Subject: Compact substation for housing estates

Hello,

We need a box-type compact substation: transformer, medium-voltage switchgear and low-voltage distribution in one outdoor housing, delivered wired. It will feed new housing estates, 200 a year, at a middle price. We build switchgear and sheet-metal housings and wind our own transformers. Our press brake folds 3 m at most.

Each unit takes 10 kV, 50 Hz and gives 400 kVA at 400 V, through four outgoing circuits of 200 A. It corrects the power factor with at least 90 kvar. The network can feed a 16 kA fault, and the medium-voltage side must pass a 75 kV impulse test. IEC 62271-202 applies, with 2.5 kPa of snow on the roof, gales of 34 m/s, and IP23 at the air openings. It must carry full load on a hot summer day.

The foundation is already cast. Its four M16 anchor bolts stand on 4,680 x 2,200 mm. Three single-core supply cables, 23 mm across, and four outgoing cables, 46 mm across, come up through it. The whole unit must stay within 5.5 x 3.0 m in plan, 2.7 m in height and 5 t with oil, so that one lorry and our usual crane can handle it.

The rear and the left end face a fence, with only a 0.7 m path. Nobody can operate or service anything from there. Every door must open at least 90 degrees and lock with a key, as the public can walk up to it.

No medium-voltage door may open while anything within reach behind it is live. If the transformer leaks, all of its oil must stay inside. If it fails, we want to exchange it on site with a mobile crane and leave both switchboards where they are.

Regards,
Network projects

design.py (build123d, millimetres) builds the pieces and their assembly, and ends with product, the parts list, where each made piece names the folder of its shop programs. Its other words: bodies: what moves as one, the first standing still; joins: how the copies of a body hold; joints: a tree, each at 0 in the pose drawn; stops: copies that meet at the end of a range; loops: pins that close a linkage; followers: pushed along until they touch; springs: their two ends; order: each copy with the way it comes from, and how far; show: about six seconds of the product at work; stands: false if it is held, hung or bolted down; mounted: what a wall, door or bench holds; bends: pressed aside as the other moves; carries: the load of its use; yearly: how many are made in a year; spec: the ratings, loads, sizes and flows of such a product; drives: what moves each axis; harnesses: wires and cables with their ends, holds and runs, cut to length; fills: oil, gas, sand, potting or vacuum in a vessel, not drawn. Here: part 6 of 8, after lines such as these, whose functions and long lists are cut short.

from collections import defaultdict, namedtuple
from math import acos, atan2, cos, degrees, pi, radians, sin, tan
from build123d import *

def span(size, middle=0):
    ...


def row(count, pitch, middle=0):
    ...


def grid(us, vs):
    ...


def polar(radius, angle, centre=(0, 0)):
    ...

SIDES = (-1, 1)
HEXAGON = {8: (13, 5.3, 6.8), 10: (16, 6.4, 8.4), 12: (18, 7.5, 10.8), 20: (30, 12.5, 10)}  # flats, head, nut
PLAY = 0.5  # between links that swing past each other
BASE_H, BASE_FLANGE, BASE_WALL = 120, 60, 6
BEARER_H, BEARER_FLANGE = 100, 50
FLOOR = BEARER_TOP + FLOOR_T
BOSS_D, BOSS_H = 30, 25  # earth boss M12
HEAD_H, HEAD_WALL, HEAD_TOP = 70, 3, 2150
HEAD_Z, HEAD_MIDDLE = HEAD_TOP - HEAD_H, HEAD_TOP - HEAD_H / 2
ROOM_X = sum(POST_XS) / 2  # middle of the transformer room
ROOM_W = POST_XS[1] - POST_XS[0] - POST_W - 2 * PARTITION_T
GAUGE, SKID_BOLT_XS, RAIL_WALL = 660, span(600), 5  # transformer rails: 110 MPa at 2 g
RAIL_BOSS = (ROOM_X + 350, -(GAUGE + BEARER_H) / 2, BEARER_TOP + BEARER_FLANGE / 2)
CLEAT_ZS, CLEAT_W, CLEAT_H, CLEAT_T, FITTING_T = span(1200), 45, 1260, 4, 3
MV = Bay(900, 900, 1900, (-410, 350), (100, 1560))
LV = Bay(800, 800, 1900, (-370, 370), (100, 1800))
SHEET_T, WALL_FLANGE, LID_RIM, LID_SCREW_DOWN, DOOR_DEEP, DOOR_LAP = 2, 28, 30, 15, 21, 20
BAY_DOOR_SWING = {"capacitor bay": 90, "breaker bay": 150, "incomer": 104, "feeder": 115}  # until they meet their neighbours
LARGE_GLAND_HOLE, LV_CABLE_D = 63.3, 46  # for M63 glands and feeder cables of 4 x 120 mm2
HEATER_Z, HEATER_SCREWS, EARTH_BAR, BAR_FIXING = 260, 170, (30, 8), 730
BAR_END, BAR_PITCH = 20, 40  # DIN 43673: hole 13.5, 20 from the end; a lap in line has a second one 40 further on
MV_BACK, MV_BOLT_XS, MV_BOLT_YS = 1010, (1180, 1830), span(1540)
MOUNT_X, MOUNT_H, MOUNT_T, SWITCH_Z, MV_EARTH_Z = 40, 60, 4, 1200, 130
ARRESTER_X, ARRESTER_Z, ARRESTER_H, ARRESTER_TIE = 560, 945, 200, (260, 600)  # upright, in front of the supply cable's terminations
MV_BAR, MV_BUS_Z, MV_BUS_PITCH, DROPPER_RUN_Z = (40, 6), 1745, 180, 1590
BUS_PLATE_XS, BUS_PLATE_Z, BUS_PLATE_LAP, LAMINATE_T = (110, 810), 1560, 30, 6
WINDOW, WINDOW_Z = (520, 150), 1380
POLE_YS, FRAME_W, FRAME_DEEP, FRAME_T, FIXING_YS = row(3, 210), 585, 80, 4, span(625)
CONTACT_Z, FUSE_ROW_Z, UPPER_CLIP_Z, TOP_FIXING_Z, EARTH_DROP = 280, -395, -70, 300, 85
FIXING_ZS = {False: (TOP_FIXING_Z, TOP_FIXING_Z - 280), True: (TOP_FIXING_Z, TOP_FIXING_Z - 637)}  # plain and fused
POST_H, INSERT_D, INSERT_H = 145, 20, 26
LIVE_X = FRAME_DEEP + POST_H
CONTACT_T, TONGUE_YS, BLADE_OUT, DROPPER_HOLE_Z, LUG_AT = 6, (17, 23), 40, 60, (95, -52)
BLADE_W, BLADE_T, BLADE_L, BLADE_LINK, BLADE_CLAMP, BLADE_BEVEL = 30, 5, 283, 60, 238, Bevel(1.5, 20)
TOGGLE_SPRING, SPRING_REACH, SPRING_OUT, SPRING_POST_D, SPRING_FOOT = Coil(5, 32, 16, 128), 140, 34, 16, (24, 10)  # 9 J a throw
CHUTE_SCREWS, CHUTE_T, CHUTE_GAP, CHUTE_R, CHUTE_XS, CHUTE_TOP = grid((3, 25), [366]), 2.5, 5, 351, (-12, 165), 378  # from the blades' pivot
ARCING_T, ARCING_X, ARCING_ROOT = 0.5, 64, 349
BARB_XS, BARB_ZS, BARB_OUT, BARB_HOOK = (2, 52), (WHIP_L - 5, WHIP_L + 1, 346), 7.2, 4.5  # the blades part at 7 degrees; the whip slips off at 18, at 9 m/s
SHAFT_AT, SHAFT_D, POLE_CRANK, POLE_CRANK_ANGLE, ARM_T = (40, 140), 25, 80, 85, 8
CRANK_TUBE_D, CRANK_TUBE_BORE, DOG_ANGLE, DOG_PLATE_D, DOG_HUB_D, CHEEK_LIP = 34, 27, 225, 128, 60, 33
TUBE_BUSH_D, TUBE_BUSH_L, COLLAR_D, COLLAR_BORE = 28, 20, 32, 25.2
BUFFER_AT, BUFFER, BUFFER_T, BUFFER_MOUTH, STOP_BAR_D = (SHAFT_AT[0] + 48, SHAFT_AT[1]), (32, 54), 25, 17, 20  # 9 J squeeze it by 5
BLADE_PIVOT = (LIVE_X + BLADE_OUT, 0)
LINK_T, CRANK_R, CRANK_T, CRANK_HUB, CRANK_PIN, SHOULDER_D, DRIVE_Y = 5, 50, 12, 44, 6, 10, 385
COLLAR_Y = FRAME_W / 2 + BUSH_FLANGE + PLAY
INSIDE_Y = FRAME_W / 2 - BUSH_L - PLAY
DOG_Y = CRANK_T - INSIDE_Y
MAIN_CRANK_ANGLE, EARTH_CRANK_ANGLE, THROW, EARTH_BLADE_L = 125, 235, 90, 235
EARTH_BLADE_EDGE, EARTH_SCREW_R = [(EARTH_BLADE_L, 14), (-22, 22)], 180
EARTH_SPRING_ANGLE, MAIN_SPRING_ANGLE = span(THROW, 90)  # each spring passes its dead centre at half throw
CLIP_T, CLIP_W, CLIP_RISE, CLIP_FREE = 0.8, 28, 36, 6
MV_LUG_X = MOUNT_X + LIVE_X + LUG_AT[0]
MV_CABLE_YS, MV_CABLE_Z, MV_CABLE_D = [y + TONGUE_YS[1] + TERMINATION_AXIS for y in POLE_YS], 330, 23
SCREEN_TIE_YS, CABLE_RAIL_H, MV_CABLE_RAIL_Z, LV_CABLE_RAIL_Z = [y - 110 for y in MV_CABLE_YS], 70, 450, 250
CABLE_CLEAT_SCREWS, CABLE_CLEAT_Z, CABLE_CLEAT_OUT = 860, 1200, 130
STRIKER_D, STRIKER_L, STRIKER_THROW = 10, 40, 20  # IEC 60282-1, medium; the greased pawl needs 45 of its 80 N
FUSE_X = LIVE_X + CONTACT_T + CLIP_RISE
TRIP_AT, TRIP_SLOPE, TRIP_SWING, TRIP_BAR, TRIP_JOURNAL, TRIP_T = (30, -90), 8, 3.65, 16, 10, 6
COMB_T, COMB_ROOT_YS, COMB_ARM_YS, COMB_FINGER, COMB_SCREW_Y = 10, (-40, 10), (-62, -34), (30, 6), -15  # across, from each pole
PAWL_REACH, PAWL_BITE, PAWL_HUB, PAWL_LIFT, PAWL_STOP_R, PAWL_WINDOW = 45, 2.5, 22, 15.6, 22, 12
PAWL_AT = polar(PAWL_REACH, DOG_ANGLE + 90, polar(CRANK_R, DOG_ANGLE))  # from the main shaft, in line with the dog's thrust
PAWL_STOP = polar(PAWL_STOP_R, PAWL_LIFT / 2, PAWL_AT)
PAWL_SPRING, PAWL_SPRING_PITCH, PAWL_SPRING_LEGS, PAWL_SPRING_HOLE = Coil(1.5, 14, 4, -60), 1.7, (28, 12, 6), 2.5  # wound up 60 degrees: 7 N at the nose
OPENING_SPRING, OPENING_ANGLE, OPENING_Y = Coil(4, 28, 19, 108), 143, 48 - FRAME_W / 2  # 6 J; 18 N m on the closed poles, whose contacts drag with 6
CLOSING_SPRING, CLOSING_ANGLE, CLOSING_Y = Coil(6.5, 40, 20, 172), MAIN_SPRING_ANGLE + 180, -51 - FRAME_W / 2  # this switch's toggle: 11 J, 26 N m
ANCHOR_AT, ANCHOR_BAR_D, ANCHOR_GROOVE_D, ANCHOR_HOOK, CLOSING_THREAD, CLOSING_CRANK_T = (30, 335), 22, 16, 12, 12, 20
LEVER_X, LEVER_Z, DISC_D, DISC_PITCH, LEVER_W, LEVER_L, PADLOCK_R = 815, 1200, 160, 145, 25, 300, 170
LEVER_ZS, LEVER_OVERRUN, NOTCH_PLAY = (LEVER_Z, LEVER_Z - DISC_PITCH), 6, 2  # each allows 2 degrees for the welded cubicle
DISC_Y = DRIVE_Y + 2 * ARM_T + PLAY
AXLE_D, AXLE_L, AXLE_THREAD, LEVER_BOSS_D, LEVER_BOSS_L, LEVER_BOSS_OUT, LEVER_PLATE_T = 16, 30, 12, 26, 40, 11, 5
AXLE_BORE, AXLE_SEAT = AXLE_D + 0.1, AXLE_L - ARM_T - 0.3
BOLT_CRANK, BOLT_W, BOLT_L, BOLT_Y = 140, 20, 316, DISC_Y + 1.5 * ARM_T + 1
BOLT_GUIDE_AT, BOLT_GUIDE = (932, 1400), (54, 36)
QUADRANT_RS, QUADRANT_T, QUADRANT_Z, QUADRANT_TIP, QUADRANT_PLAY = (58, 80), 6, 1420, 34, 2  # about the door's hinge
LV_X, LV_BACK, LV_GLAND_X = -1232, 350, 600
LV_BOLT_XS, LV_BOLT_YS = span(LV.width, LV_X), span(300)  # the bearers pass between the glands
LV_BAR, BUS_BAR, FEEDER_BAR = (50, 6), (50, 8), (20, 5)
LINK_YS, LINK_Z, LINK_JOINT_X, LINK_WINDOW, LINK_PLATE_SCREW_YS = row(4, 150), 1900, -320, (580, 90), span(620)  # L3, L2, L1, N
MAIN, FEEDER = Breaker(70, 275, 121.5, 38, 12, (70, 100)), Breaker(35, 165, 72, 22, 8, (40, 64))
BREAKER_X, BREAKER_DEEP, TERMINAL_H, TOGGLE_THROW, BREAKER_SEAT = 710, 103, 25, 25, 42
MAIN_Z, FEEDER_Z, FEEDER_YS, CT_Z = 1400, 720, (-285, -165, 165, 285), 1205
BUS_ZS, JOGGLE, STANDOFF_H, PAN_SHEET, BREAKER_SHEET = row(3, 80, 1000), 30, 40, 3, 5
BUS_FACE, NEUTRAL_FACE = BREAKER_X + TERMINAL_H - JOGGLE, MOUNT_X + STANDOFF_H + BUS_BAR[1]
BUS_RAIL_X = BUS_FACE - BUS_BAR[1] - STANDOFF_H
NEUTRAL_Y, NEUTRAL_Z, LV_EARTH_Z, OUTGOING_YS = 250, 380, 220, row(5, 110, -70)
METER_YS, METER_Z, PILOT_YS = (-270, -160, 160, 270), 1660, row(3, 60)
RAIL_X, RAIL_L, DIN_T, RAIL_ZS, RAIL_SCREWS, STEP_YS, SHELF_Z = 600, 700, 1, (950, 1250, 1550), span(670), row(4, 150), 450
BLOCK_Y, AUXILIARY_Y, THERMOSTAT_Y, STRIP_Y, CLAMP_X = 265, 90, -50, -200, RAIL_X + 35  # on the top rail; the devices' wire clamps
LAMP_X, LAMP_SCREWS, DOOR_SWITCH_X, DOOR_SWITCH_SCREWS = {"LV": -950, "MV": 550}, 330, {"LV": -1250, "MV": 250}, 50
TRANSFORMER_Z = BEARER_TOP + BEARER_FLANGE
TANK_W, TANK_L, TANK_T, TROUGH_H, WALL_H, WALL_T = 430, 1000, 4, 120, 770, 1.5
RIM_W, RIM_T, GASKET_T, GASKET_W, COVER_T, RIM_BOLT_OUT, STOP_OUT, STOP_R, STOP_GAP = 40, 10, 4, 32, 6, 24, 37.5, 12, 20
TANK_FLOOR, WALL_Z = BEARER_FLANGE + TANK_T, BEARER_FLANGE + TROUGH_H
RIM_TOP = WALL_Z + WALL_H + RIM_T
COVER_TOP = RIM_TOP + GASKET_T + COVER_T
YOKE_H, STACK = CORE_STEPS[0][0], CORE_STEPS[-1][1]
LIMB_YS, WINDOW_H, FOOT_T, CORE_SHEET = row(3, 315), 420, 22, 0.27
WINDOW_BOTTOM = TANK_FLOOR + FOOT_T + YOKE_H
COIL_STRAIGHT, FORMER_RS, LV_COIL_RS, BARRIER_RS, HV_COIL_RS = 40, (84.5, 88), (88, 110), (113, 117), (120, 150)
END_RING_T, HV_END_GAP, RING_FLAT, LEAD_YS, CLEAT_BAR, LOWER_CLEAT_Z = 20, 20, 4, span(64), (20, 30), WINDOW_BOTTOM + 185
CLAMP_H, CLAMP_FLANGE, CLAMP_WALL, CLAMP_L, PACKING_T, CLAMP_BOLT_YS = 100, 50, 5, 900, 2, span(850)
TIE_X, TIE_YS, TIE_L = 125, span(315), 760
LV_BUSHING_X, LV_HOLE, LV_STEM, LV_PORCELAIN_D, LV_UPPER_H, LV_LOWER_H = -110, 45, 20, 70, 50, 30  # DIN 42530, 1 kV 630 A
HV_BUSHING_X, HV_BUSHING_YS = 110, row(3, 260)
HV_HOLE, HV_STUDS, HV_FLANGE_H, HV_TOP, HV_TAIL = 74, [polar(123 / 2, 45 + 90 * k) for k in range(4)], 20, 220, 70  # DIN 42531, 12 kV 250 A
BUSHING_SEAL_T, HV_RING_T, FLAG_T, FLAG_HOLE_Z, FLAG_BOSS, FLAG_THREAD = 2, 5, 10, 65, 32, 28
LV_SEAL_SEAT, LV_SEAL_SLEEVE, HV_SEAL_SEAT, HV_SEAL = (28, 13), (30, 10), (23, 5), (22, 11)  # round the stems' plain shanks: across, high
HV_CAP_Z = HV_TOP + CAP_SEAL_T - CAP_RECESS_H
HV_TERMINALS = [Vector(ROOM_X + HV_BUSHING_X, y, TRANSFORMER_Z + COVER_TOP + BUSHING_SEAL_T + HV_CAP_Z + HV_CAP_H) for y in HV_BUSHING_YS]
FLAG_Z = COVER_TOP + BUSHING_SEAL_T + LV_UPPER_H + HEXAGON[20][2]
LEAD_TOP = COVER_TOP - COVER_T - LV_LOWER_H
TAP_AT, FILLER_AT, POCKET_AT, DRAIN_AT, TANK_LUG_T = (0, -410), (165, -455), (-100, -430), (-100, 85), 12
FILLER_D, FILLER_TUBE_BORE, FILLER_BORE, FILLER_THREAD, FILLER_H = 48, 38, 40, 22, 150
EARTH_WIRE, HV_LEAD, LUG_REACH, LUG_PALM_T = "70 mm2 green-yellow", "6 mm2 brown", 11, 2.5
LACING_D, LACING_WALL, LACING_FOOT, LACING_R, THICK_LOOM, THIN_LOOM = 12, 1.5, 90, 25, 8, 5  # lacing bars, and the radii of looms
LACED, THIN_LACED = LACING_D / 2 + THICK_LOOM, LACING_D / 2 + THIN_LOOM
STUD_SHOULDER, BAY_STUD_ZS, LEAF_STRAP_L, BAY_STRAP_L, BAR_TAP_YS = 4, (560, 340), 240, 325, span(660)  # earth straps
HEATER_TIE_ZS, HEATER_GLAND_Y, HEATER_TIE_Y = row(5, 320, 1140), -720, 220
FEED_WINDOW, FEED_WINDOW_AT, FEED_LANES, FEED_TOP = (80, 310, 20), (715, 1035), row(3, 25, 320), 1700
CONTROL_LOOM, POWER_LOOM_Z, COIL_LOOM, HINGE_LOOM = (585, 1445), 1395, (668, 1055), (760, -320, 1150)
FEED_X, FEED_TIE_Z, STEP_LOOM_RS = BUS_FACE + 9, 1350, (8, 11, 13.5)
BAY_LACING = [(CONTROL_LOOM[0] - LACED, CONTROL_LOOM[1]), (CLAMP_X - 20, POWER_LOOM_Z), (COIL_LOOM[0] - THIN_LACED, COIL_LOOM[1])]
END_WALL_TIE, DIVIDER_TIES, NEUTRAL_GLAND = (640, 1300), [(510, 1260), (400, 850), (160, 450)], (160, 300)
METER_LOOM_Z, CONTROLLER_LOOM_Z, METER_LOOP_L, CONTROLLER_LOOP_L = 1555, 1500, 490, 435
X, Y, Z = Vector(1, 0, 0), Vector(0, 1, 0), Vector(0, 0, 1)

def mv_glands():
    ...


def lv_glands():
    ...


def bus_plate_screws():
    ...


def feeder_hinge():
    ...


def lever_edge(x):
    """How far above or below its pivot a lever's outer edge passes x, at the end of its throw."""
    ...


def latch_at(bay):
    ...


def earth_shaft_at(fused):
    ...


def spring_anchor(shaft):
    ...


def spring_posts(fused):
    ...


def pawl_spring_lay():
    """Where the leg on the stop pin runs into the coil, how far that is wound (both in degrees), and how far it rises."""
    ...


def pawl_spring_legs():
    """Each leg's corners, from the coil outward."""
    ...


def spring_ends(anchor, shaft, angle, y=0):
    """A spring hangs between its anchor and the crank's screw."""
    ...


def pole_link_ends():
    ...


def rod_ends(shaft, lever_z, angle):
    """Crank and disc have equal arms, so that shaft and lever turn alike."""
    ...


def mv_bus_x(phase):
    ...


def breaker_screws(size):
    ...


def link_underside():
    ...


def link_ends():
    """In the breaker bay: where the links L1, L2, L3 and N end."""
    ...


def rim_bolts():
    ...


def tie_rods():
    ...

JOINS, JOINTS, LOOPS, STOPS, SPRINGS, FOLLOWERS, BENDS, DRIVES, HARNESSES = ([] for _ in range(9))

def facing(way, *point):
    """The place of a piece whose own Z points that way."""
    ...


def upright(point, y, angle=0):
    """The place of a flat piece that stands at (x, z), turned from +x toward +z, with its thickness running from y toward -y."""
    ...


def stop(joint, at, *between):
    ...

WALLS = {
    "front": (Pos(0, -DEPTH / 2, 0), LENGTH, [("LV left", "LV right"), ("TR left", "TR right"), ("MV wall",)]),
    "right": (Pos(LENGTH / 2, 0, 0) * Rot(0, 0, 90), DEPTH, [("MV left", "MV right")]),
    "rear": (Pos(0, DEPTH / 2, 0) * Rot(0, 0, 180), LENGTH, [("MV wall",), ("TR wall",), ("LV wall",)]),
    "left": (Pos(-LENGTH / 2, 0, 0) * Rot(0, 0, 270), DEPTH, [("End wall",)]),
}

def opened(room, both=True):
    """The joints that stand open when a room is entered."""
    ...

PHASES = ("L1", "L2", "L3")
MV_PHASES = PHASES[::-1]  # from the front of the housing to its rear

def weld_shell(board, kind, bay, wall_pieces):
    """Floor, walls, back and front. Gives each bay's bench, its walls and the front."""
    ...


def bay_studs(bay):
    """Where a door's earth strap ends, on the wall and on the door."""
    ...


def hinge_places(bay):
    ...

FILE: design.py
def hang_bay_door(bench, bay, name, piece, after, fittings, quadrant=False):
    """The door is hung on its pins while it stands open; one with a quadrant, while it is shut."""
    face, (y, z) = bay.depth + DOOR_DEEP, latch_at(bay)
    hinge = bench.joint(f"{name} door", "hinge", hinge_places(bay)[0].position, -Z, [0, BAY_DOOR_SWING[name]], after={**after, f"{name} latch": 90})
    door = hinge.aside()
    sheet = door.put(piece, facing(-X, face, sum(bay.door_ys) / 2, sum(bay.door_zs) / 2))
    door.put_all("Bay hinge cap", hinge_places(bay), -Y * 30, weld=sheet)
    on_wall, on_door = bay_studs(bay)
    door.fasten("Earth stud", -X, [on_door], weld=sheet)
    if quadrant:
        door.put("Door quadrant", Pos(feeder_hinge().X, feeder_hinge().Y - bay.width / 2, QUADRANT_Z), X * 50, weld=sheet)
    fittings(door, sheet, face)
    pair = [door.place("Latch housing", facing(X, face, y, z), clamp=sheet)]
    latch = door.joint(f"{name} latch", "hinge", (face, y, z), X, [0, 90], holds_by=pair)
    pair.append(latch.place("Latch knob", facing(X, face, y, z)))
    door.step(pair, X * 50)
    tongue = bay.depth - SHEET_T - 0.2 - FITTING_T
    bench.take(f"{name} door", door, [Z * 24, X * 150])
    if not quadrant:
        bench.steps[-1]["turn"] = {"at": bench.point(*hinge_places(bay)[0].position), "axis": [0, 0, -1], "angle": 90}
    knob = bench.at(body=latch.body)
    knob.put("Latch tongue", facing(X, tongue, y, z), [-X * 15, Y * 20])
    knob.fasten("Screw M5x10", -X, [(tongue, y, z)], 15, Y * 20)  # thread-locked
    earth_strap(f"{name} door", terminal(bench, "Earth stud", "ring M6", on_wall + Y * STUD_SHOULDER, -Z, Y),
                terminal(bench, "Earth stud", "ring M6", on_door - X * STUD_SHOULDER, Z, -X), BAY_STRAP_L, f"@{name} door")
    return hinge, sheet


def fit_heater(bench):
    bench.put("Heater", Pos(SHEET_T, 0, HEATER_Z), X * 100)
    bench.fasten("Tapping screw", X, [(SHEET_T + 4, y, HEATER_Z) for y in span(HEATER_SCREWS)])


def fit_earth_bar(bench, z):
    bench.put("Earth bar", Pos(MOUNT_X, 0, z), X * 50)
    bench.fasten("Bar bolt M8x20", X, [(MOUNT_X + EARTH_BAR[1], y, z) for y in span(BAR_FIXING)])


def fit_lid(board, kind, bay, way):
    place = facing(-Z, bay.depth / 2, 0, bay.height + SHEET_T)
    if bay is MV:
        lid = board.aside()
        lid.put("Arc baffle", Pos(0, 0, bay.height + SHEET_T), weld=lid.put("MV lid", place))
        board.take("MV lid", lid, way)
    else:
        board.put(f"{kind} lid", place, way)
    for side, x in zip(SIDES, (-SHEET_T, bay.depth + SHEET_T)):
        board.fasten("Tapping screw", X * side, [(x, y, bay.height - LID_SCREW_DOWN) for y in span(bay.width)])


def pin_crank(shaft, at, y, angle, way, piece="End crank"):
    """A crank with its outer or inner face on y, pinned to its shaft."""
    place = upright(at, y, angle)
    hub = shaft.put(piece, place, way)
    shaft.at(place).fasten("Crank pin", Y, [(0, -20, CRANK_T / 2)], 45, press=hub)


def post_insulator(switch, y, z):
    post = switch.aside(facing(X, FRAME_DEEP, y, z))
    inserts = post.put_all("Insulator insert", [Pos(0, 0, height) for height in (0, POST_H - INSERT_H)])
    switch.take(post.put("Post insulator", overmould=inserts).lower(), post, X * 50)


def stake_blades(blades, blade, z, fused):
    blades.fasten("Light pressure spring" if fused else "Pressure spring", Y, [(BLADE_PIVOT[0], TONGUE_YS[1] + BLADE_T, z)])
    blades.fasten("Contact pin", Y, [(BLADE_PIVOT[0], TONGUE_YS[0], z)], 50, stake=blade)


def fit_pole(switch, name, phase, cranks, fused):
    pole = switch.at(Pos(0, POLE_YS[phase], 0))
    (inner, outer), face, px = TONGUE_YS, LIVE_X + CONTACT_T, BLADE_PIVOT[0]
    pole.put("Fixed contact", Pos(LIVE_X, 0, CONTACT_Z), X * 50)
    pole.put("Fuse hinge contact" if fused else "Cable hinge contact", Pos(LIVE_X, 0, 0), Y * 70)
    pole.fasten("Cap screw M10x20", X, [(face, 0, CONTACT_Z), (face, 0, 0)])
    if fused:
        pole.put("Fuse terminal", Pos(LIVE_X, 0, FUSE_ROW_Z), X * 50)
        clips = pole.put_all("Fuse clip", [Pos(face, 0, z) * Rot(0, 0, -90) for z in (UPPER_CLIP_Z, FUSE_ROW_Z)], X * 50)
        pole.fasten("Clip rivet", X, [(face + CLIP_T, 0, UPPER_CLIP_Z)])
        pole.fasten("Cap screw M10x20", X, [(face + CLIP_T, 0, FUSE_ROW_Z)])
        middle = (FUSE_X, 0, (UPPER_CLIP_Z + FUSE_ROW_Z) / 2)
        fuse = [pole.place("MV fuse", Pos(middle), clamp=clips)]
        fuse.append(pole.joint(f"striker {MV_PHASES[phase]}", "slide", middle, Z, [0, STRIKER_THROW], holds_by=fuse).place("Fuse striker", Pos(middle)))
        pole.step(fuse, X * 100)
    lug = Vector(LIVE_X + LUG_AT[0], outer, (FUSE_ROW_Z if fused else 0) + LUG_AT[1])
    if fused:
        pole.put("Cable termination", facing(Y, *lug) * Rot(0, 0, 90), X * 100)
        pole.lap(Y, [lug + Y * LUG_PALM_T], CONTACT_T + LUG_PALM_T)
    else:
        pole.lap(-Y, [lug - Y * CONTACT_T], CONTACT_T)  # the supply cable's lug goes under the nut on site
    pole.put(f"MV dropper {MV_PHASES[phase]}", Pos(-MOUNT_X, 0, -SWITCH_Z))
    pole.lap(-X, [(LIVE_X, 0, CONTACT_Z + DROPPER_HOLE_Z)], CONTACT_T + MV_BAR[1])
    leaf = pole.put("Arcing contact", Pos(px, inner, 0), -Y * 30)

    pole.put("Arc chute plate", upright(BLADE_PIVOT, inner - ARCING_T), [-Y * (BARB_OUT + PLAY), X * 200])
    pole.put("Arc chute shell", upright(BLADE_PIVOT, inner - ARCING_T - CHUTE_T), [X * 8, -Y * 50])
    pole.fasten("Screw M5x16", -Y, [(px + x, inner - ARCING_T - 2 * CHUTE_T - CHUTE_GAP, z) for x, z in CHUTE_SCREWS])
    start, end = pole_link_ends()
    blades = pole.joint(f"{name} blade {MV_PHASES[phase]}", "hinge", (px, 0, 0), Y)
    pair = blades.aside()
    blade = pair.put("Whip blade", upright(BLADE_PIVOT, inner, 90))
    whip = pair.put("Arcing whip", upright(BLADE_PIVOT, inner, 90), -Y * 30, solder=blade)
    pair.fasten("Blade spacer", Y, [(px, inner, BLADE_CLAMP)], solder=blade)
    rod = pair.at(body=cranks.body).joint(f"{name} link {MV_PHASES[phase]}", "hinge", (start[0], inner, start[1]), Y)
    rod.put("Insulating link", upright(start, (inner + outer) / 2, degrees(atan2(end[1] - start[1], end[0] - start[0]))), Y * 30)
    rod.loop(blades.body, (end[0], (inner + outer) / 2, end[1]), Y)
    pair.put("Switch blade", upright(BLADE_PIVOT, outer + BLADE_T, 90), Y * 30)
    stake_blades(pair, blade, BLADE_CLAMP, fused)
    pole.take(blades.body, pair, [-Z * 8, X * 45, X * 45 - Z * 10, X * 200 - Z * 100])
    stake_blades(blades, blade, 0, fused)
    BENDS.append([whip, leaf])  # on opening, when it lags its blade; on closing it is the leaf that gives way
    pole.at(body=cranks.body).fasten("Link screw", Y, [(start[0], inner, start[1])])


def hook_spring(shaft, piece, anchor, at, angle, y, way):
    a, b = spring_ends(anchor, at, angle, y)
    spring = shaft.at(body="frame").put(piece, Plane(a, z_dir=b - a).location, way)
    SPRINGS.append({"copy": spring, "from": ["frame", shaft.point(*a)], "to": [shaft.body, shaft.point(*b)]})


def fit_toggle(shaft, at, angle, closing=False):
    """A crank outside the left cheek, with its spring. The fused switch's closing spring also charges its opening spring."""
    hub, t, screw, spring, anchor, y = (("Closing crank", CLOSING_CRANK_T, "Closing spring screw", "Closing spring", ANCHOR_AT, CLOSING_Y) if closing else
                                        ("End crank", CRANK_T, "Spring screw", "Toggle spring", spring_anchor(at), -FRAME_W / 2 - SPRING_OUT))
    pin_crank(shaft, at, -COLLAR_Y, angle, -Y * 50, hub)
    x, z = polar(CRANK_R, angle, at)
    shaft.fasten(screw, -Y, [(x, -COLLAR_Y - t, z)])
    hook_spring(shaft, spring, anchor, at, angle, y, -Y * 60)

def fit_pawl(cranks, carrier):
    face = cranks.at(Pos(SHAFT_AT[0], DOG_Y + PLAY + ARM_T, SHAFT_AT[1]))
    pivot = (PAWL_AT[0], 0, PAWL_AT[1])
    pin = face.fasten("Crank pin", Y, [(PAWL_STOP[0], -ARM_T, PAWL_STOP[1])], press=carrier)
    pawl = face.joint("trip pawl", "hinge", pivot, -Y, [0, PAWL_LIFT])
    latch = pawl.put("Trip pawl", upright(PAWL_AT, TRIP_T + 0.2), Y * 60)
    coil = face.at(upright(PAWL_AT, TRIP_T + 0.3 + PAWL_SPRING.wire / 2 + pawl_spring_lay()[2]))
    spring = coil.put("Pawl spring", way=-Z * 60)
    face.fasten("Pawl screw", Y, [pivot])
    straight, hooked = (coil.point(*leg[-1]) for leg in pawl_spring_legs())
    SPRINGS.append({"copy": spring, "from": [cranks.body, straight], "to": [pawl.body, hooked]})
    for angle in (0, PAWL_LIFT):
        stop(pawl.body, angle, latch, *pin)


def fit_trip_bar(switch):
    """It is welded in captive, and plated with the frame."""
    trip = switch.joint("trip bar", "hinge", (TRIP_AT[0], 0, TRIP_AT[1]), -Y, [0, TRIP_SWING])
    welded = trip.aside()
    bar = welded.put("Trip bar", upright(TRIP_AT, 0, TRIP_SLOPE))
    lever = welded.put("Trip lever", upright((0, 0), DOG_Y + 3 * PLAY + ARM_T + TRIP_T), -Y * 60, weld=bar)
    switch.take(trip.body, welded, Y * 700)
    stop(trip.body, 0, lever, switch.find("Insulator beam", (FRAME_DEEP, 0, 0)))


def fit_trip_comb(switch):
    top = switch.at(Pos(TRIP_AT[0], 0, TRIP_AT[1]) * Rot(0, -TRIP_SLOPE, 0) * Pos(0, 0, TRIP_BAR / 2), "trip bar")
    comb = top.put("Trip comb", way=X * 100)
    top.fasten("Screw M5x20", Z, [(0, y + COMB_SCREW_Y, COMB_T) for y in POLE_YS])
    FOLLOWERS.append({"joint": top.body, "between": [comb, *(f"Fuse striker-{n}" for n in (1, 2, 3))], "toward": -1})
    FOLLOWERS.append({"joint": "trip pawl", "between": ["Trip pawl-1", "Trip lever-1", "Pawl screw-2"], "toward": -1})


def fit_main_shaft(switch, name, buffer, fused):
    """For half its throw the lever only charges the spring, which then throws the poles shut. Opening, the fused switch's poles follow the lever at first, and the whips break the current."""
    axis = (SHAFT_AT[0], 0, SHAFT_AT[1])
    cranks = switch.joint(f"{name} crank tube", "hinge", axis, Y, [0, THROW / 2], after={**opened("MV"), f"{name} main shaft": THROW / 2})
    overrun = THROW / 2 * fused  # tripped poles open ahead of the shaft
    main = cranks.joint(f"{name} main shaft", "hinge", axis, Y, [-overrun, THROW / 2], after={**opened("MV"), cranks.body: overrun})
    inner, welded = main.aside(), cranks.aside()
    inner.put("Main shaft", upright(SHAFT_AT, DRIVE_Y))
    pin_crank(inner, SHAFT_AT, DOG_Y, DOG_ANGLE, -Y * 60)
    sleeve = welded.put("Crank tube", upright(SHAFT_AT, INSIDE_Y))
    for y in POLE_YS:
        welded.put("Pole crank", upright(SHAFT_AT, y + TONGUE_YS[0], POLE_CRANK_ANGLE), Y * (DRIVE_Y - y), weld=sleeve)
    carrier = welded.put("Trip plate" if fused else "Dog plate", upright(SHAFT_AT, DOG_Y + PLAY + ARM_T), -Y * 30, weld=sleeve)
    for side, y in zip(SIDES, (DOG_Y + PLAY, INSIDE_Y)):
        welded.fasten("Tube bush", Y * side, [(SHAFT_AT[0], y - side * TUBE_BUSH_L, SHAFT_AT[1])], press=sleeve)
    if fused:
        fit_pawl(welded, carrier)
        x, z = polar(CRANK_R, OPENING_ANGLE, SHAFT_AT)
        welded.fasten("Spring screw", Y, [(x, DOG_Y + PLAY + ARM_T, z)])
    inner.take(cranks.body, welded, Y * 700)
    x, z = polar(CRANK_R, DOG_ANGLE, SHAFT_AT)
    dog = inner.fasten("Pawl screw" if fused else "Rod screw", Y, [(x, DOG_Y, z)])
    switch.take(main.body, inner, -X * 150)
    for angle in (0, THROW / 2):
        stop(cranks.body, angle, carrier, buffer)
        stop(main.body, angle or -overrun, *dog, carrier)
    return main, cranks


def fit_earthing_shaft(switch, name, at):
    earth = switch.joint(f"{name} earthing shaft", "hinge", (at[0], 0, at[1]), Y)
    brazed = earth.aside()
    bar = brazed.put("Earthing shaft", upright(at, DRIVE_Y))
    brazed.put("Shaft collar", upright(at, DOG_Y), -Y * 60, weld=bar)
    for y, (piece, face) in grid(POLE_YS, (("Tapped earthing blade", TONGUE_YS[0]), ("Earthing blade", TONGUE_YS[1] + BLADE_T))):
        brazed.put(piece, upright(at, y + face, -90), Y * (DRIVE_Y - y), solder=bar)  # hard-soldered with silver, by torch
    brazed.fasten("Screw M5x16", Y, [(at[0], y + TONGUE_YS[1] + BLADE_T, at[1] - EARTH_SCREW_R) for y in POLE_YS])  # set, and thread-locked
    switch.take(earth.body, brazed, -X * 150)
    return earth


def fit_switch(bench, name, fused):
    """A three-pole air load switch with its earthing switch, whose toggle spring helps the hand and holds it at both ends. Gives the bodies of the two shafts."""
    switch, earth_at = bench.aside(Pos(MOUNT_X, 0, SWITCH_Z)), earth_shaft_at(fused)
    rows, size = [CONTACT_Z, 0, FUSE_ROW_Z][:2 + fused], "Long" if fused else "Short"
    left = switch.put(f"{size} left cheek", Pos(0, -FRAME_W / 2, 0))
    switch.fasten("Spring post", -Y, [(x, -FRAME_W / 2, z) for x, z in spring_posts(fused)], weld=left)
    beams = switch.put_all("Insulator beam", [Pos(FRAME_DEEP, 0, z) for z in rows], Y * 50, weld=left)
    bars = [switch.put("Stop bar", upright(BUFFER_AT, FRAME_W / 2), Y * 100, weld=left)]
    if fused:
        bars.append(switch.put("Anchor bar", upright(ANCHOR_AT, 0), Y * 100, weld=left))
        fit_trip_bar(switch)
    right = switch.put(f"{size} right cheek", Pos(0, FRAME_W / 2, 0), Y * 150, weld=beams + bars)
    if fused:
        fit_trip_comb(switch)
    buffer = switch.put("Buffer", upright(BUFFER_AT, DOG_Y + ARM_T), X * 60, glue=bars[0])
    main, cranks = fit_main_shaft(switch, name, buffer, fused)
    earth = fit_earthing_shaft(switch, name, earth_at)
    for side, side_cheek in zip(SIDES, (left, right)):
        switch.fasten("Shaft bush", Y * side, [(x, side * FRAME_W / 2, z) for x, z in (SHAFT_AT, earth_at)], 120, press=side_cheek)
    pin_crank(main, SHAFT_AT, DRIVE_Y, MAIN_CRANK_ANGLE, Y * 50)
    fit_toggle(main, SHAFT_AT, CLOSING_ANGLE if fused else MAIN_SPRING_ANGLE, closing=fused)
    pin_crank(earth, earth_at, DRIVE_Y, EARTH_CRANK_ANGLE, Y * 50)
    fit_toggle(earth, earth_at, EARTH_SPRING_ANGLE)
    if fused:
        hook_spring(cranks, "Opening spring", ANCHOR_AT, SHAFT_AT, OPENING_ANGLE, OPENING_Y, -X * 60)
    for y, z in grid(POLE_YS, rows):
        post_insulator(switch, y, z)
    switch.fasten("Cap screw M10x20", -X, [(FRAME_DEEP - FRAME_T, y, z) for y, z in grid(POLE_YS, rows)])
    for phase in range(3):
        fit_pole(switch, name, phase, cranks, fused)
    bench.take(f"{name} switch", switch, [X * 30, Z * 1600])
    bench.fasten("Cap screw M10x20", X, [(MOUNT_X + FRAME_T, y, SWITCH_Z + z) for y, z in grid(FIXING_YS, FIXING_ZS[fused])], 22)
    return main.body, earth.body


def weld_lever_seats(bench, front, wall):
    seat = bench.aside()
    carrier = seat.put("Lever plate", upright((LEVER_X, LEVER_Z), DISC_Y + LEVER_BOSS_OUT + LEVER_PLATE_T), weld=[front, wall])
    seat.fasten("Lever boss", -Y, [(LEVER_X, DISC_Y, z) for z in LEVER_ZS], weld=carrier)
    bench.take(carrier.lower(), seat, -X * 50)
    bench.put("Padlock plate", upright((0, 0), DISC_Y - (ARM_T - LEVER_PLATE_T) / 2), X * 50, weld=front)


def switched_off(name):
    return {**opened("MV"), f"{name} main shaft": THROW / 2, f"{name} crank tube": THROW / 2}


def fit_levers(bench, name, fused, shafts, front):
    drives = (("switch", "Switch disc", "Switch rod", SHAFT_AT, MAIN_CRANK_ANGLE, 1),
              ("earthing", "Earthing disc", "Long earthing rod" if fused else "Short earthing rod", earth_shaft_at(fused), EARTH_CRANK_ANGLE, -1))
    for (word, disc_piece, rod_piece, shaft_at, angle, up), z, shaft in list(zip(drives, LEVER_ZS, shafts))[::-1]:
        # The hand holds the earthing lever between its ends only; at both, the toggle spring does
        lever = bench.joint(f"{name} {word} lever", "hinge", (LEVER_X, DISC_Y, z), Y * up, **({"travel": [0, THROW], "holds_by": "hand", "after": switched_off(name)} if up < 0 else {}))
        arm, along = upright((LEVER_X, z), DISC_Y + up * ARM_T, up * THROW / 2), X.rotate(Axis.Y, -up * THROW / 2)
        welded = lever.aside()
        bar = welded.put("Hand lever", arm, Y * up * 50, weld=welded.put(disc_piece, upright((LEVER_X, z), DISC_Y)))
        bench.take(lever.body, welded, [Z * 30, -X * 260, Z * 1000])
        bench.steps[-1]["turn"] = {"at": bench.point(LEVER_X, DISC_Y, z), "axis": bench.way(Y * up), "angle": THROW / 2}
        bench.fasten("Lever axle", -Y, [(LEVER_X, DISC_Y + AXLE_SEAT, z)], 60)
        lever.put("Lever grip", arm, along * 100, glue=bar)
        for end in (0, THROW) * (up < 0):
            stop(lever.body, end, bar, front)
        (cx, cz), (dx, dz) = rod_ends(shaft_at, z, angle)
        rod = lever.joint(f"{name} {word} rod", "hinge", (dx, DISC_Y - ARM_T, dz), Y)
        rod.put(rod_piece, upright((cx, cz), DRIVE_Y + ARM_T + PLAY / 2, degrees(atan2(dz - cz, dx - cx))), [Z * up * 40, -Y * 35, X * 70, -Y * 40])
        rod.loop(shaft, (cx, DRIVE_Y + ARM_T / 2, cz), Y)
        lever.fasten("Rod screw", -Y, [(dx, DISC_Y - ARM_T, dz)], 90)
        bench.at(body=shaft).fasten("Rod screw", Y, [(cx, DRIVE_Y, cz)], 25, X * 150)


def fit_interlock_bolt(incomer):
    (x, z), (guide_x, guide_z) = polar(BOLT_CRANK, THROW / 2, (LEVER_X, LEVER_Z)), BOLT_GUIDE_AT
    eye, guide = Vector(x, BOLT_Y, z), Vector(guide_x, BOLT_Y, guide_z + LEVER_PLATE_T / 2)
    along, lever = (guide - eye).normalized(), incomer.at(body="incomer switch lever")
    bolt = lever.joint("interlock bolt", "hinge", eye, Y)
    bolt.put("Interlock bolt", upright((x, z), BOLT_Y + ARM_T / 2, degrees(atan2(along.Z, along.X))), along * 200)
    bolt.loop("frame", guide, Y, type="slot", along=incomer.way(along))
    lever.fasten("Interlock screw", Y, [(x, DISC_Y + ARM_T, z)], 22, X * 150)


def mv_door_fittings(door, sheet, face):
    door.put("Inspection window", facing(-X, face - SHEET_T, 0, WINDOW_Z), -X * 50, glue=sheet)


def fit_mv_board(shop):
    board = shop.aside(Pos(MV_BACK, 0, FLOOR))
    cubicles = list(zip(weld_shell(board, "MV", MV, ("MV end wall", "MV divider", "MV end wall")), ("incomer", "feeder"), (False, True)))
    for (bench, walls, front), _, fused in cubicles:
        heights = [*(SWITCH_Z + z for z in FIXING_ZS[fused]), MV_EARTH_Z]
        bench.put_all("Mounting rail", [Pos(MOUNT_X, 0, z) for z in heights], X * 100, weld=walls)
        weld_lever_seats(bench, front, walls[1])
        if not fused:
            bench.put("MV cable rail", Pos(MV_LUG_X - MV_CABLE_D / 2, 0, MV_CABLE_RAIL_Z), Z * MV.height, weld=walls)
            bench.put("Mounting rail", Pos(ARRESTER_X, 0, ARRESTER_Z) * Rot(0, -90, 0), Z * MV.height, weld=walls)
            bench.put("Interlock guide", Pos(MV.depth, BOLT_Y, BOLT_GUIDE_AT[1]), X * 50, weld=front)
    for (bench, _, front), name, fused in cubicles:
        fit_earth_bar(bench, MV_EARTH_Z)
        if fused:
            bench.fasten("Grommet", X, [(SHEET_T, y, MV_CABLE_Z) for y in MV_CABLE_YS])
            bench.fasten("Earthing ball", X, [(MOUNT_X + EARTH_BAR[1], OUTGOING_YS[2], MV_EARTH_Z)])
        else:
            fit_heater(bench)
            board.fasten("Small grommet", X, [(SHEET_T, HEATER_GLAND_Y, HEATER_Z)])
            bench.fasten("Surge arrester", Z, [(ARRESTER_X, y, ARRESTER_Z) for y in POLE_YS])
        earthed = {**switched_off("incomer"), **switched_off(name), f"{name} earthing lever": THROW}
        fit_levers(bench, name, fused, fit_switch(bench, name, fused), front)
        door, sheet = hang_bay_door(bench, MV, name, "MV bay door", earthed, mv_door_fittings, quadrant=fused)
        face = MV.depth + DOOR_DEEP
        tab = facing(X, face, MV.door_ys[1], LEVER_ZS[1] - lever_edge(face + LEVER_PLATE_T) - 2)
        door.put("Door interlock tab", tab, -Z * 150, weld=sheet)  # welded on with the hinge caps, before the door is painted and hung
    fit_interlock_bolt(board.at(Pos(0, -MV.width / 2, 0)))
    board.fasten("Grommet", Z, [(*at, SHEET_T) for at in mv_glands()])
    bus = board.aside()
    bus.put("Busbar barrier", Pos(0, -SHEET_T / 2, 0))
    bus.put_all("MV busbar", [Pos(mv_bus_x(k), y, MV_BUS_Z) for k, y in enumerate(POLE_YS)], Y * MV.width)
    board.take("MV busbars", bus, Z * 400)
    board.fasten("Tapping screw", -Y, [(x, -SHEET_T / 2 - LAMINATE_T, z) for x, z in bus_plate_screws()])
    for middle, bolt in zip(span(MV.width), ("Bar bolt M12x35", "Earthing ball")):  # the feeder's bars take a portable earth
        board.lap(X, [(mv_bus_x(k) + MV_BAR[1], y + middle, MV_BUS_Z) for k, y in enumerate(POLE_YS)], 2 * MV_BAR[1], bolt=bolt)
    shop.take("MV board", board, Z * HEAD_TOP)
    shop.fasten("Bolt M10x16", Z, [(x, y, FLOOR + SHEET_T) for x, y in grid(MV_BOLT_XS, MV_BOLT_YS)])
    fit_lid(shop.at(board.frame), "MV", MV, Z * 200)
    face = ROOM_X + ROOM_W / 2
    shop.fasten("Grommet", -X, [(face, MV.width / 2 + y, FLOOR + MV_CABLE_Z) for y in MV_CABLE_YS])
    shop.put("Cable bracket", Pos(face, 0, CABLE_CLEAT_Z), -X * 50)
    shop.fasten("Tapping screw", -X, [(face - FITTING_T, y, CABLE_CLEAT_Z) for y in span(CABLE_CLEAT_SCREWS)])


def fit_breaker(bench, name, piece, size, y, z):
    pair = [bench.place(piece, Pos(BREAKER_X, y, z))]
    knob = (BREAKER_X + BREAKER_DEEP, y, z + TOGGLE_THROW / 2)
    pair.append(bench.joint(name, "slide", knob, -Z, [0, TOGGLE_THROW], holds_by=pair).place(f"{piece} toggle", Pos(knob)))
    bench.step(pair, X * 200)
    bench.fasten("Screw M5x50", X, [(BREAKER_X + BREAKER_SEAT, y + dy, z + dz) for dy, dz in breaker_screws(size)], 120)


def fit_supported_bar(bench, piece, rail_x, z):
    ys = span(BAR_FIXING)
    for side, y in zip(SIDES, ys):
        bench.fasten("Standoff insulator", X, [(rail_x, y, z)], 20, -Y * side * 60, X * (LV.depth + 50 - rail_x))
    bench.put(piece, Pos(rail_x + STANDOFF_H, 0, z), X * 50)
    bench.fasten("Bar bolt M8x20", X, [(rail_x + STANDOFF_H + BUS_BAR[1], y, z) for y in ys])


def fit_breaker_bay(bench):
    t, pad_x = LV_BAR[1], BREAKER_X + TERMINAL_H
    fit_earth_bar(bench, LV_EARTH_Z)
    fit_supported_bar(bench, "Neutral bar", MOUNT_X, NEUTRAL_Z)
    link_taps = [(MOUNT_X + EARTH_BAR[1], BAR_TAP_YS[0], LV_EARTH_Z), (NEUTRAL_FACE, BAR_TAP_YS[0], NEUTRAL_Z)]
    bench.fasten("Bar bolt M8x20", X, link_taps, 100, Z * 100, X * LV.depth)
    bench.put("Incoming bar N", Pos(NEUTRAL_FACE, NEUTRAL_Y, link_underside()), X * 100)
    bench.lap(X, [(NEUTRAL_FACE + t, NEUTRAL_Y, NEUTRAL_Z)], t + BUS_BAR[1])
    for phase, z in zip(PHASES, BUS_ZS):
        fit_supported_bar(bench, f"Distribution bar {phase}", BUS_RAIL_X, z)
    fit_breaker(bench, "main breaker", "Main breaker", MAIN, 0, MAIN_Z)
    for k, y in enumerate(FEEDER_YS):
        fit_breaker(bench, f"breaker {k + 1}", "Feeder breaker", FEEDER, y, FEEDER_Z)
    for phase, z, y, tap in zip(PHASES, BUS_ZS, row(3, MAIN.pitch), row(3, FEEDER.pitch)):
        threaded = bench.aside()
        bar = threaded.put(f"Main bar {phase}", Pos(BUS_FACE, y, 0))
        threaded.put("Current transformer", Pos(pad_x + t / 2, y, CT_Z), clamp=bar)
        bench.take(f"main bar {phase}", threaded, X * 200)
        bench.lap(X, [(BUS_FACE + t, y, z)], t + BUS_BAR[1])
        bench.put(f"Incoming bar {phase}", Pos(pad_x + t, y, link_underside()) * Rot(0, 0, 180), Z * 500)
        bench.fasten("Bar bolt M12x25", X, [(pad_x + t, y, at) for at in span(2 * MAIN.terminal, MAIN_Z)])
        bench.put_all(f"Feeder bar {phase}", [Pos(BUS_FACE, at + tap, 0) for at in FEEDER_YS], X * 200)
        bench.fasten("Bar bolt M8x20", X, [(BUS_FACE + FEEDER_BAR[1], at + tap, z) for at in FEEDER_YS])
        bench.fasten("Bar bolt M8x20", X, [(pad_x + FEEDER_BAR[1], at + tap, FEEDER_Z + FEEDER.terminal) for at in FEEDER_YS])


def fit_capacitor_bay(bench):
    fit_heater(bench)
    bench.fasten("Capacitor", Z, [(RAIL_X, y, SHELF_Z) for y in STEP_YS])
    bench.fasten("Nut M12", -Z, [(RAIL_X, y, SHELF_Z - PAN_SHEET) for y in STEP_YS])
    top_row = [("Terminal strip", STRIP_Y), ("Thermostat", THERMOSTAT_Y), ("Auxiliary breaker", AUXILIARY_Y), ("Distribution block", BLOCK_Y)]
    devices = (grid(["Capacitor contactor"], STEP_YS), grid(["Capacitor fuse switch"], STEP_YS), top_row)
    for z, on_rail in zip(RAIL_ZS, devices):
        loaded = bench.aside(Pos(RAIL_X, 0, z))
        din = loaded.put("DIN rail")
        for piece, y in on_rail:
            loaded.put(piece, Pos(0, y, 0), Y * (RAIL_L - y), clamp=din)
        bench.take(din.lower(), loaded, X * 50)
        bench.fasten("Screw M5x10", X, [(RAIL_X + DIN_T, y, z) for y in RAIL_SCREWS])


def breaker_door_fittings(door, sheet, face):
    door.fasten("Door lacing strip", -X, [(face - SHEET_T, 0, METER_LOOM_Z)], weld=sheet)
    for piece, ys in (("Ammeter", METER_YS[:3]), ("Voltmeter", METER_YS[3:]), ("Pilot lamp", PILOT_YS)):
        door.fasten(piece, X, [(face, y, METER_Z) for y in ys], 80, clamp=sheet)


def capacitor_door_fittings(door, sheet, face):
    door.fasten("Door lacing strip", -X, [(face - SHEET_T, 0, CONTROLLER_LOOM_Z)], weld=sheet)
    door.fasten("Power factor controller", X, [(face, 0, METER_Z)], 80, clamp=sheet)


def fit_lv_board(shop):
    place = Pos(LV_X, LV_BACK, FLOOR) * Rot(0, 0, -90)
    board = shop.aside(place)
    (left, left_walls, _), (right, right_walls, _) = weld_shell(board, "LV", LV, ("LV end wall", "LV divider", "LV link wall"))
    left.put("Capacitor shelf", Pos(RAIL_X, 0, SHELF_Z) * Rot(0, -90, 0), weld=left_walls)
    wall_face = (SHEET_T - LV.width) / 2
    bars = [("Bay lacing bar", facing(Y, x, wall_face, z) * Rot(0, 0, angle)) for (x, z), angle in zip(BAY_LACING, (180, 90, 180))]
    for piece, seat in sorted(bars + [("Device rail", Pos(RAIL_X, 0, z)) for z in RAIL_ZS], key=lambda item: item[1].position.Z):
        left.put(piece, seat, Z * (LV.height + 100 - seat.position.Z), weld=left_walls)
    for piece, x, z in (("Busbar rail", MOUNT_X, (NEUTRAL_Z + LV_EARTH_Z) / 2), ("LV cable rail", LV_GLAND_X - LV_CABLE_D / 2, LV_CABLE_RAIL_Z), ("Feeder rail", BREAKER_X, FEEDER_Z),
                        ("Busbar rail", BUS_RAIL_X, BUS_ZS[1]), ("Main breaker rail", BREAKER_X, MAIN_Z)):
        right.put(piece, Pos(x, 0, z), Z * (LV.height + 200 - z), weld=right_walls)
    left.put("Feed tie plate", Pos(FEED_X - THICK_LOOM, 0, FEED_TIE_Z), -Y * 50, weld=left_walls[1])
    for bench, walls in ((left, left_walls), (right, right_walls)):
        bench.put("Hinge lacing bar", facing(Y, HINGE_LOOM[0] + LACED, wall_face, HINGE_LOOM[2]) * Rot(0, 0, -90), [Y * 50, X * 100], weld=walls[0])
    board.put("Edge strip", Pos(FEED_WINDOW_AT[0], 0, FEED_WINDOW_AT[1]), "wound", glue=left_walls[1])  # pushed on round the edge, which it grips
    board.fasten("Small grommet", -Y, [(NEUTRAL_GLAND[0], -SHEET_T / 2, NEUTRAL_GLAND[1])])
    board.fasten("Large grommet", Z, [(*at, SHEET_T) for at in lv_glands()])
    fit_capacitor_bay(left)
    fit_breaker_bay(right)
    hang_bay_door(left, LV, "capacitor bay", "Capacitor bay door", opened("LV"), capacitor_door_fittings)
    hang_bay_door(right, LV, "breaker bay", "Breaker bay door", opened("LV"), breaker_door_fittings)
    shop.take("LV board", board, [Z * 30, -X * 70, Z * HEAD_TOP])
    shop.fasten("Bolt M10x16", Z, [(x, y, FLOOR + SHEET_T) for x, y in grid(LV_BOLT_XS, LV_BOLT_YS)], 35, X * 150, Z * HEAD_TOP)
    face = ROOM_X - ROOM_W / 2
    shop.put("Link plate", Pos(face, 0, LINK_Z), X * 50)
    shop.fasten("Tapping screw", X, [(face + LAMINATE_T, y, LINK_Z) for y in LINK_PLATE_SCREW_YS])
    for phase, (x, _) in zip((*PHASES, "N"), link_ends()):
        shop.put(f"Link bar {phase}", Pos(LINK_JOINT_X, LV_BACK - x, FLOOR + link_underside()), X * 700)
    shop.at(place * Pos(0, LV.width / 2, 0)).lap(Z, [(x, y, link_underside() + LV_BAR[1]) for x, y in link_ends()], 2 * LV_BAR[1], Z * -5, Y * 42, X * 60)
    fit_lid(shop.at(place), "LV", LV, [Z * 40, -Y * 70, Z * 300])
    shop.at(place).fasten("Grommet", Z, [(CLAMP_X, STRIP_Y - LV.width / 2, LV.height + SHEET_T)])


def fit_lights(shop):
    for room, side in (("LV", "front"), ("MV", "right")):
        wall = shop.at(WALLS[side][0] * Pos(0, BASE_FLANGE, HEAD_MIDDLE))
        for piece, x, screws in (("Room lamp", LAMP_X[room], LAMP_SCREWS), ("Door switch", DOOR_SWITCH_X[room], DOOR_SWITCH_SCREWS)):
            wall.put(piece, Pos(x, 0, 0), Y * 30)
            wall.fasten("Screw M5x10", Y, [(at, 4, 0) for at in span(screws, x)])


def weld_tank(tank):
    trough = tank.put("Tank trough", Pos(0, 0, BEARER_FLANGE))
    tank.put_all("Tank skid", [Pos(0, y, 0) for y in span(GAUGE)], -Z * 50, weld=trough)
    tank.fasten("Earth boss", -Y, [(-DRAIN_AT[0], -TANK_L / 2 - TANK_T, DRAIN_AT[1])], weld=trough)
    walls = []
    for k, (word, out) in enumerate(2 * (("End", TANK_L / 2), ("Side", TANK_W / 2))):
        side = tank.at(Rot(0, 0, 90 * k))
        walls.append(side.put(f"{word} fin wall", Pos(0, out, WALL_Z), Y * 50, weld=[trough, *walls[-1:], *walls[:k == 3]]))
    rim = tank.put("Tank rim", Pos(0, 0, RIM_TOP - RIM_T), weld=walls)
    tank.put("Gasket stop", Pos(0, 0, RIM_TOP), weld=rim)
    tank.fasten("Drain valve", -Y, [(DRAIN_AT[0], -TANK_L / 2 - TANK_T, DRAIN_AT[1])], weld=trough)  # its plug and cap go on after painting


def clamp_yoke(active, z):
    back = STACK / 2 + PACKING_T
    for side in SIDES:
        active.put("Yoke packing", facing(X * side, side * STACK / 2, 0, z), Y * TANK_L)
        active.put("Yoke clamp", Pos(side * back, 0, z) * Rot(0, 0, 90 - 90 * side), Y * TANK_L)
    active.bolt(12, 230, X, [(back + CLAMP_WALL, y, z) for y in CLAMP_BOLT_YS], 2 * (back + CLAMP_WALL))


def build_core_and_coils(active):
    top = WINDOW_BOTTOM + WINDOW_H
    yoke = active.put("Core yoke", Pos(0, 0, WINDOW_BOTTOM))
    limbs = active.put_all("Core limb", [Pos(0, y, WINDOW_BOTTOM) for y in LIMB_YS], glue=yoke)  # interleaved and varnished
    active.put("Core foot", Pos(0, 0, TANK_FLOOR), -Z * 50, glue=yoke)
    clamp_yoke(active, WINDOW_BOTTOM - CLAMP_H / 2)
    seats, down, foils = [Pos(0, y, WINDOW_BOTTOM) for y in LIMB_YS], Z * 450, active.aside()
    windings = foils.put_all("LV winding", seats)
    for phase, winding in zip(MV_PHASES, windings):
        foils.put(f"Winding lead {phase}", way=-X * 150, weld=winding)
    foils.put("Star bar", way=-X * 150, weld=windings)
    outers = []
    for seat, winding in zip(seats, windings):
        ring = active.put("Coil end ring", seat, down, glue=winding)
        active.put("Coil former", seat, down, glue=winding)
        active.put("Coil barrier", seat, down, glue=ring)
        outers.append(active.put("HV winding", seat, down, glue=ring))
    active.take("LV windings", foils, down)
    upper_rings = [active.put("Coil end ring", facing(-Z, 0, y, top), [Z * 50, X * 400], glue=coils) for y, *coils in zip(LIMB_YS, windings, outers)]
    active.put("Lead cleat", Pos(COIL_STRAIGHT / 2 + HV_COIL_RS[1] - RING_FLAT, 0, top - CLEAT_BAR[1]), X * 50, glue=upper_rings)
    active.put("Lead cleat", Pos(COIL_STRAIGHT / 2 + HV_COIL_RS[1], 0, LOWER_CLEAT_Z - CLEAT_BAR[1] / 2), X * 50, glue=outers)  # banded and varnished
    active.put("Core yoke", facing(-Z, 0, 0, top), [Z * 20, X * 300], glue=limbs)
    clamp_yoke(active, top + CLAMP_H / 2)
    active.fasten("Tie rod", Z, [(*at, COVER_TOP + 13) for at in tie_rods()], TIE_L)
    for x in span(2 * TIE_X):
        active.fasten("Nut M12", -Z, [(x, y, WINDOW_BOTTOM - CLAMP_WALL) for y in TIE_YS])
    active.fasten("Nut M12", Z, [(*at, top + CLAMP_H) for at in tie_rods()], 250)
    active.fasten("Nut M12", Z, [(*at, COVER_TOP - COVER_T - HEXAGON[12][2]) for at in tie_rods()], 50)


def build_cover(cover):
    lid = cover.put("Tank cover", Pos(0, 0, -COVER_T))
    cover.put_all("Tank lug", [upright((0, 0), y + TANK_LUG_T / 2) for y in TIE_YS], weld=lid)
    cover.put("Filler pipe", Pos(*FILLER_AT, 0), weld=lid)
    cover.fasten("Thermometer", Z, [(*POCKET_AT, 0)], 130, weld=lid)  # its pocket; the dial goes in after painting
    studs = [(HV_BUSHING_X + dx, y + dy) for y in HV_BUSHING_YS for dx, dy in HV_STUDS]
    cover.fasten("Weld stud M10x40", Z, [(*at, 0) for at in studs], weld=lid)
    cover.fasten("HV bushing seal", Z, [(HV_BUSHING_X, y, 0) for y in HV_BUSHING_YS], 50)
    for y in HV_BUSHING_YS:
        bushing = cover.aside(Pos(HV_BUSHING_X, y, BUSHING_SEAL_T))
        name = bushing.put("HV porcelain")
        bushing.put("HV clamp ring", Pos(0, 0, HV_FLANGE_H), -X * 150)
        bushing.put("HV stem", Pos(0, 0, -HV_TAIL), -Z * 350)
        bushing.fasten("HV cap seal", Z, [(0, 0, HV_TOP - HV_SEAL_SEAT[1])], 60)
        bushing.fasten("HV cap", Z, [(0, 0, HV_CAP_Z)], 60)
        cover.take(name.lower(), bushing, Z * 120)
    cover.fasten("Nut M10", Z, [(*at, BUSHING_SEAL_T + HV_FLANGE_H + HV_RING_T) for at in studs], 16)
    cover.fasten("LV bushing seal", Z, [(LV_BUSHING_X, y, 0) for y in LINK_YS])
    cover.fasten("LV porcelain", Z, [(LV_BUSHING_X, y, BUSHING_SEAL_T) for y in LINK_YS])
    cover.fasten("LV inner porcelain", -Z, [(LV_BUSHING_X, y, -COVER_T) for y in LINK_YS])
    seat = (*TAP_AT, -COVER_T)
    pair = [cover.place("Tap switch", Pos(seat))]
    pair.append(cover.joint("tap switch", "hinge", seat, Z, [-60, 60], holds_by=pair).place("Tap switch knob", Pos(seat)))
    cover.step(pair, -Z * 100)
    cover.fasten("Tap switch nut", Z, [(*TAP_AT, 0)], 60)

def fit_transformer(shop):
    unit = shop.aside(Pos(ROOM_X, 0, TRANSFORMER_Z))
    weld_tank(unit)
    active, cover = unit.aside(), unit.aside(Pos(0, 0, COVER_TOP))
    build_core_and_coils(active)
    for y, side in zip(LINK_YS, 2 * SIDES):
        active.put("LV stem", Pos(LV_BUSHING_X, y, LEAD_TOP - LV_BAR[1]), [-Z * 130, Y * side * 50])
    build_cover(cover)
    active.take("tank cover", cover, Z * 300)
    active.fasten("Sealing cap nut", Z, [(*at, COVER_TOP) for at in tie_rods()])
    active.fasten("Nut M20", Z, [(LV_BUSHING_X, y, FLAG_Z - HEXAGON[20][2]) for y in LINK_YS], 50)
    active.fasten("LV flag", Z, [(LV_BUSHING_X, y, FLAG_Z) for y in LINK_YS])
    unit.put("Tank gasket", Pos(0, 0, RIM_TOP))
    unit.take("active part", active, Z * 1000)
    unit.fasten("Bolt M10x20", Z, [(*at, COVER_TOP) for at in rim_bolts()])
    unit.fasten("Relief valve", Z, [(*FILLER_AT, COVER_TOP + FILLER_H)])
    shop.take("transformer", unit, Z * HEAD_TOP)
    shop.fasten("Bolt M12x30", Z, [(ROOM_X + x, y, TRANSFORMER_Z + BASE_WALL) for x, y in grid(SKID_BOLT_XS, span(GAUGE))])
    bosses = [Vector(unit.point(-DRAIN_AT[0], -TANK_L / 2 - TANK_T, DRAIN_AT[1])), Vector(RAIL_BOSS)]
    shop.fasten("Bar bolt M12x25", -Y, [boss - Y * BOSS_H for boss in bosses], 35, Z * 30, -Y * 1000)  # in over the pan's rim
    shop.fasten("Cable termination", Z, HV_TERMINALS)
    shop.fasten("Bar nut M12", Z, [top + Z * LUG_PALM_T for top in HV_TERMINALS])
    palm, t = ROOM_X + LV_BUSHING_X - FLAG_T / 2, LV_BAR[1]
    shop.put_all("Transformer riser", [Pos(palm, y, FLOOR + link_underside()) * Rot(0, 0, 180) for y in LINK_YS], [Y * 70, Z * 1000])
    shop.lap(-X, [(palm - t, y, TRANSFORMER_Z + FLAG_Z + FLAG_HOLE_Z) for y in LINK_YS], t + FLAG_T)
    shop.lap(Z, [(LINK_JOINT_X + x, y, LINK_Z + t / 2) for x, y in grid((0, BAR_PITCH), LINK_YS)], 2 * t)


# ---------------------------------------------------------------- wiring


def terminal(bench, piece, by, at, out, across=None, **more):
    """Where wires end on the nearest copy of a piece; across is a stud's axis, or the way of a row of ends."""
    return {"on": bench.find(piece, at), "by": by, "at": bench.point(*at), "out": bench.way(out), **({"row": bench.way(across)} if across else {}), **more}


def clamps(bench, piece, size, y, z, up, pitch, x=CLAMP_X):
    """The row of wire clamps above or below a device on its rail."""
    return terminal(bench, piece, "ferrule", (x, y, z + up * size.height / 2), Z * up, Y, pitch=pitch)
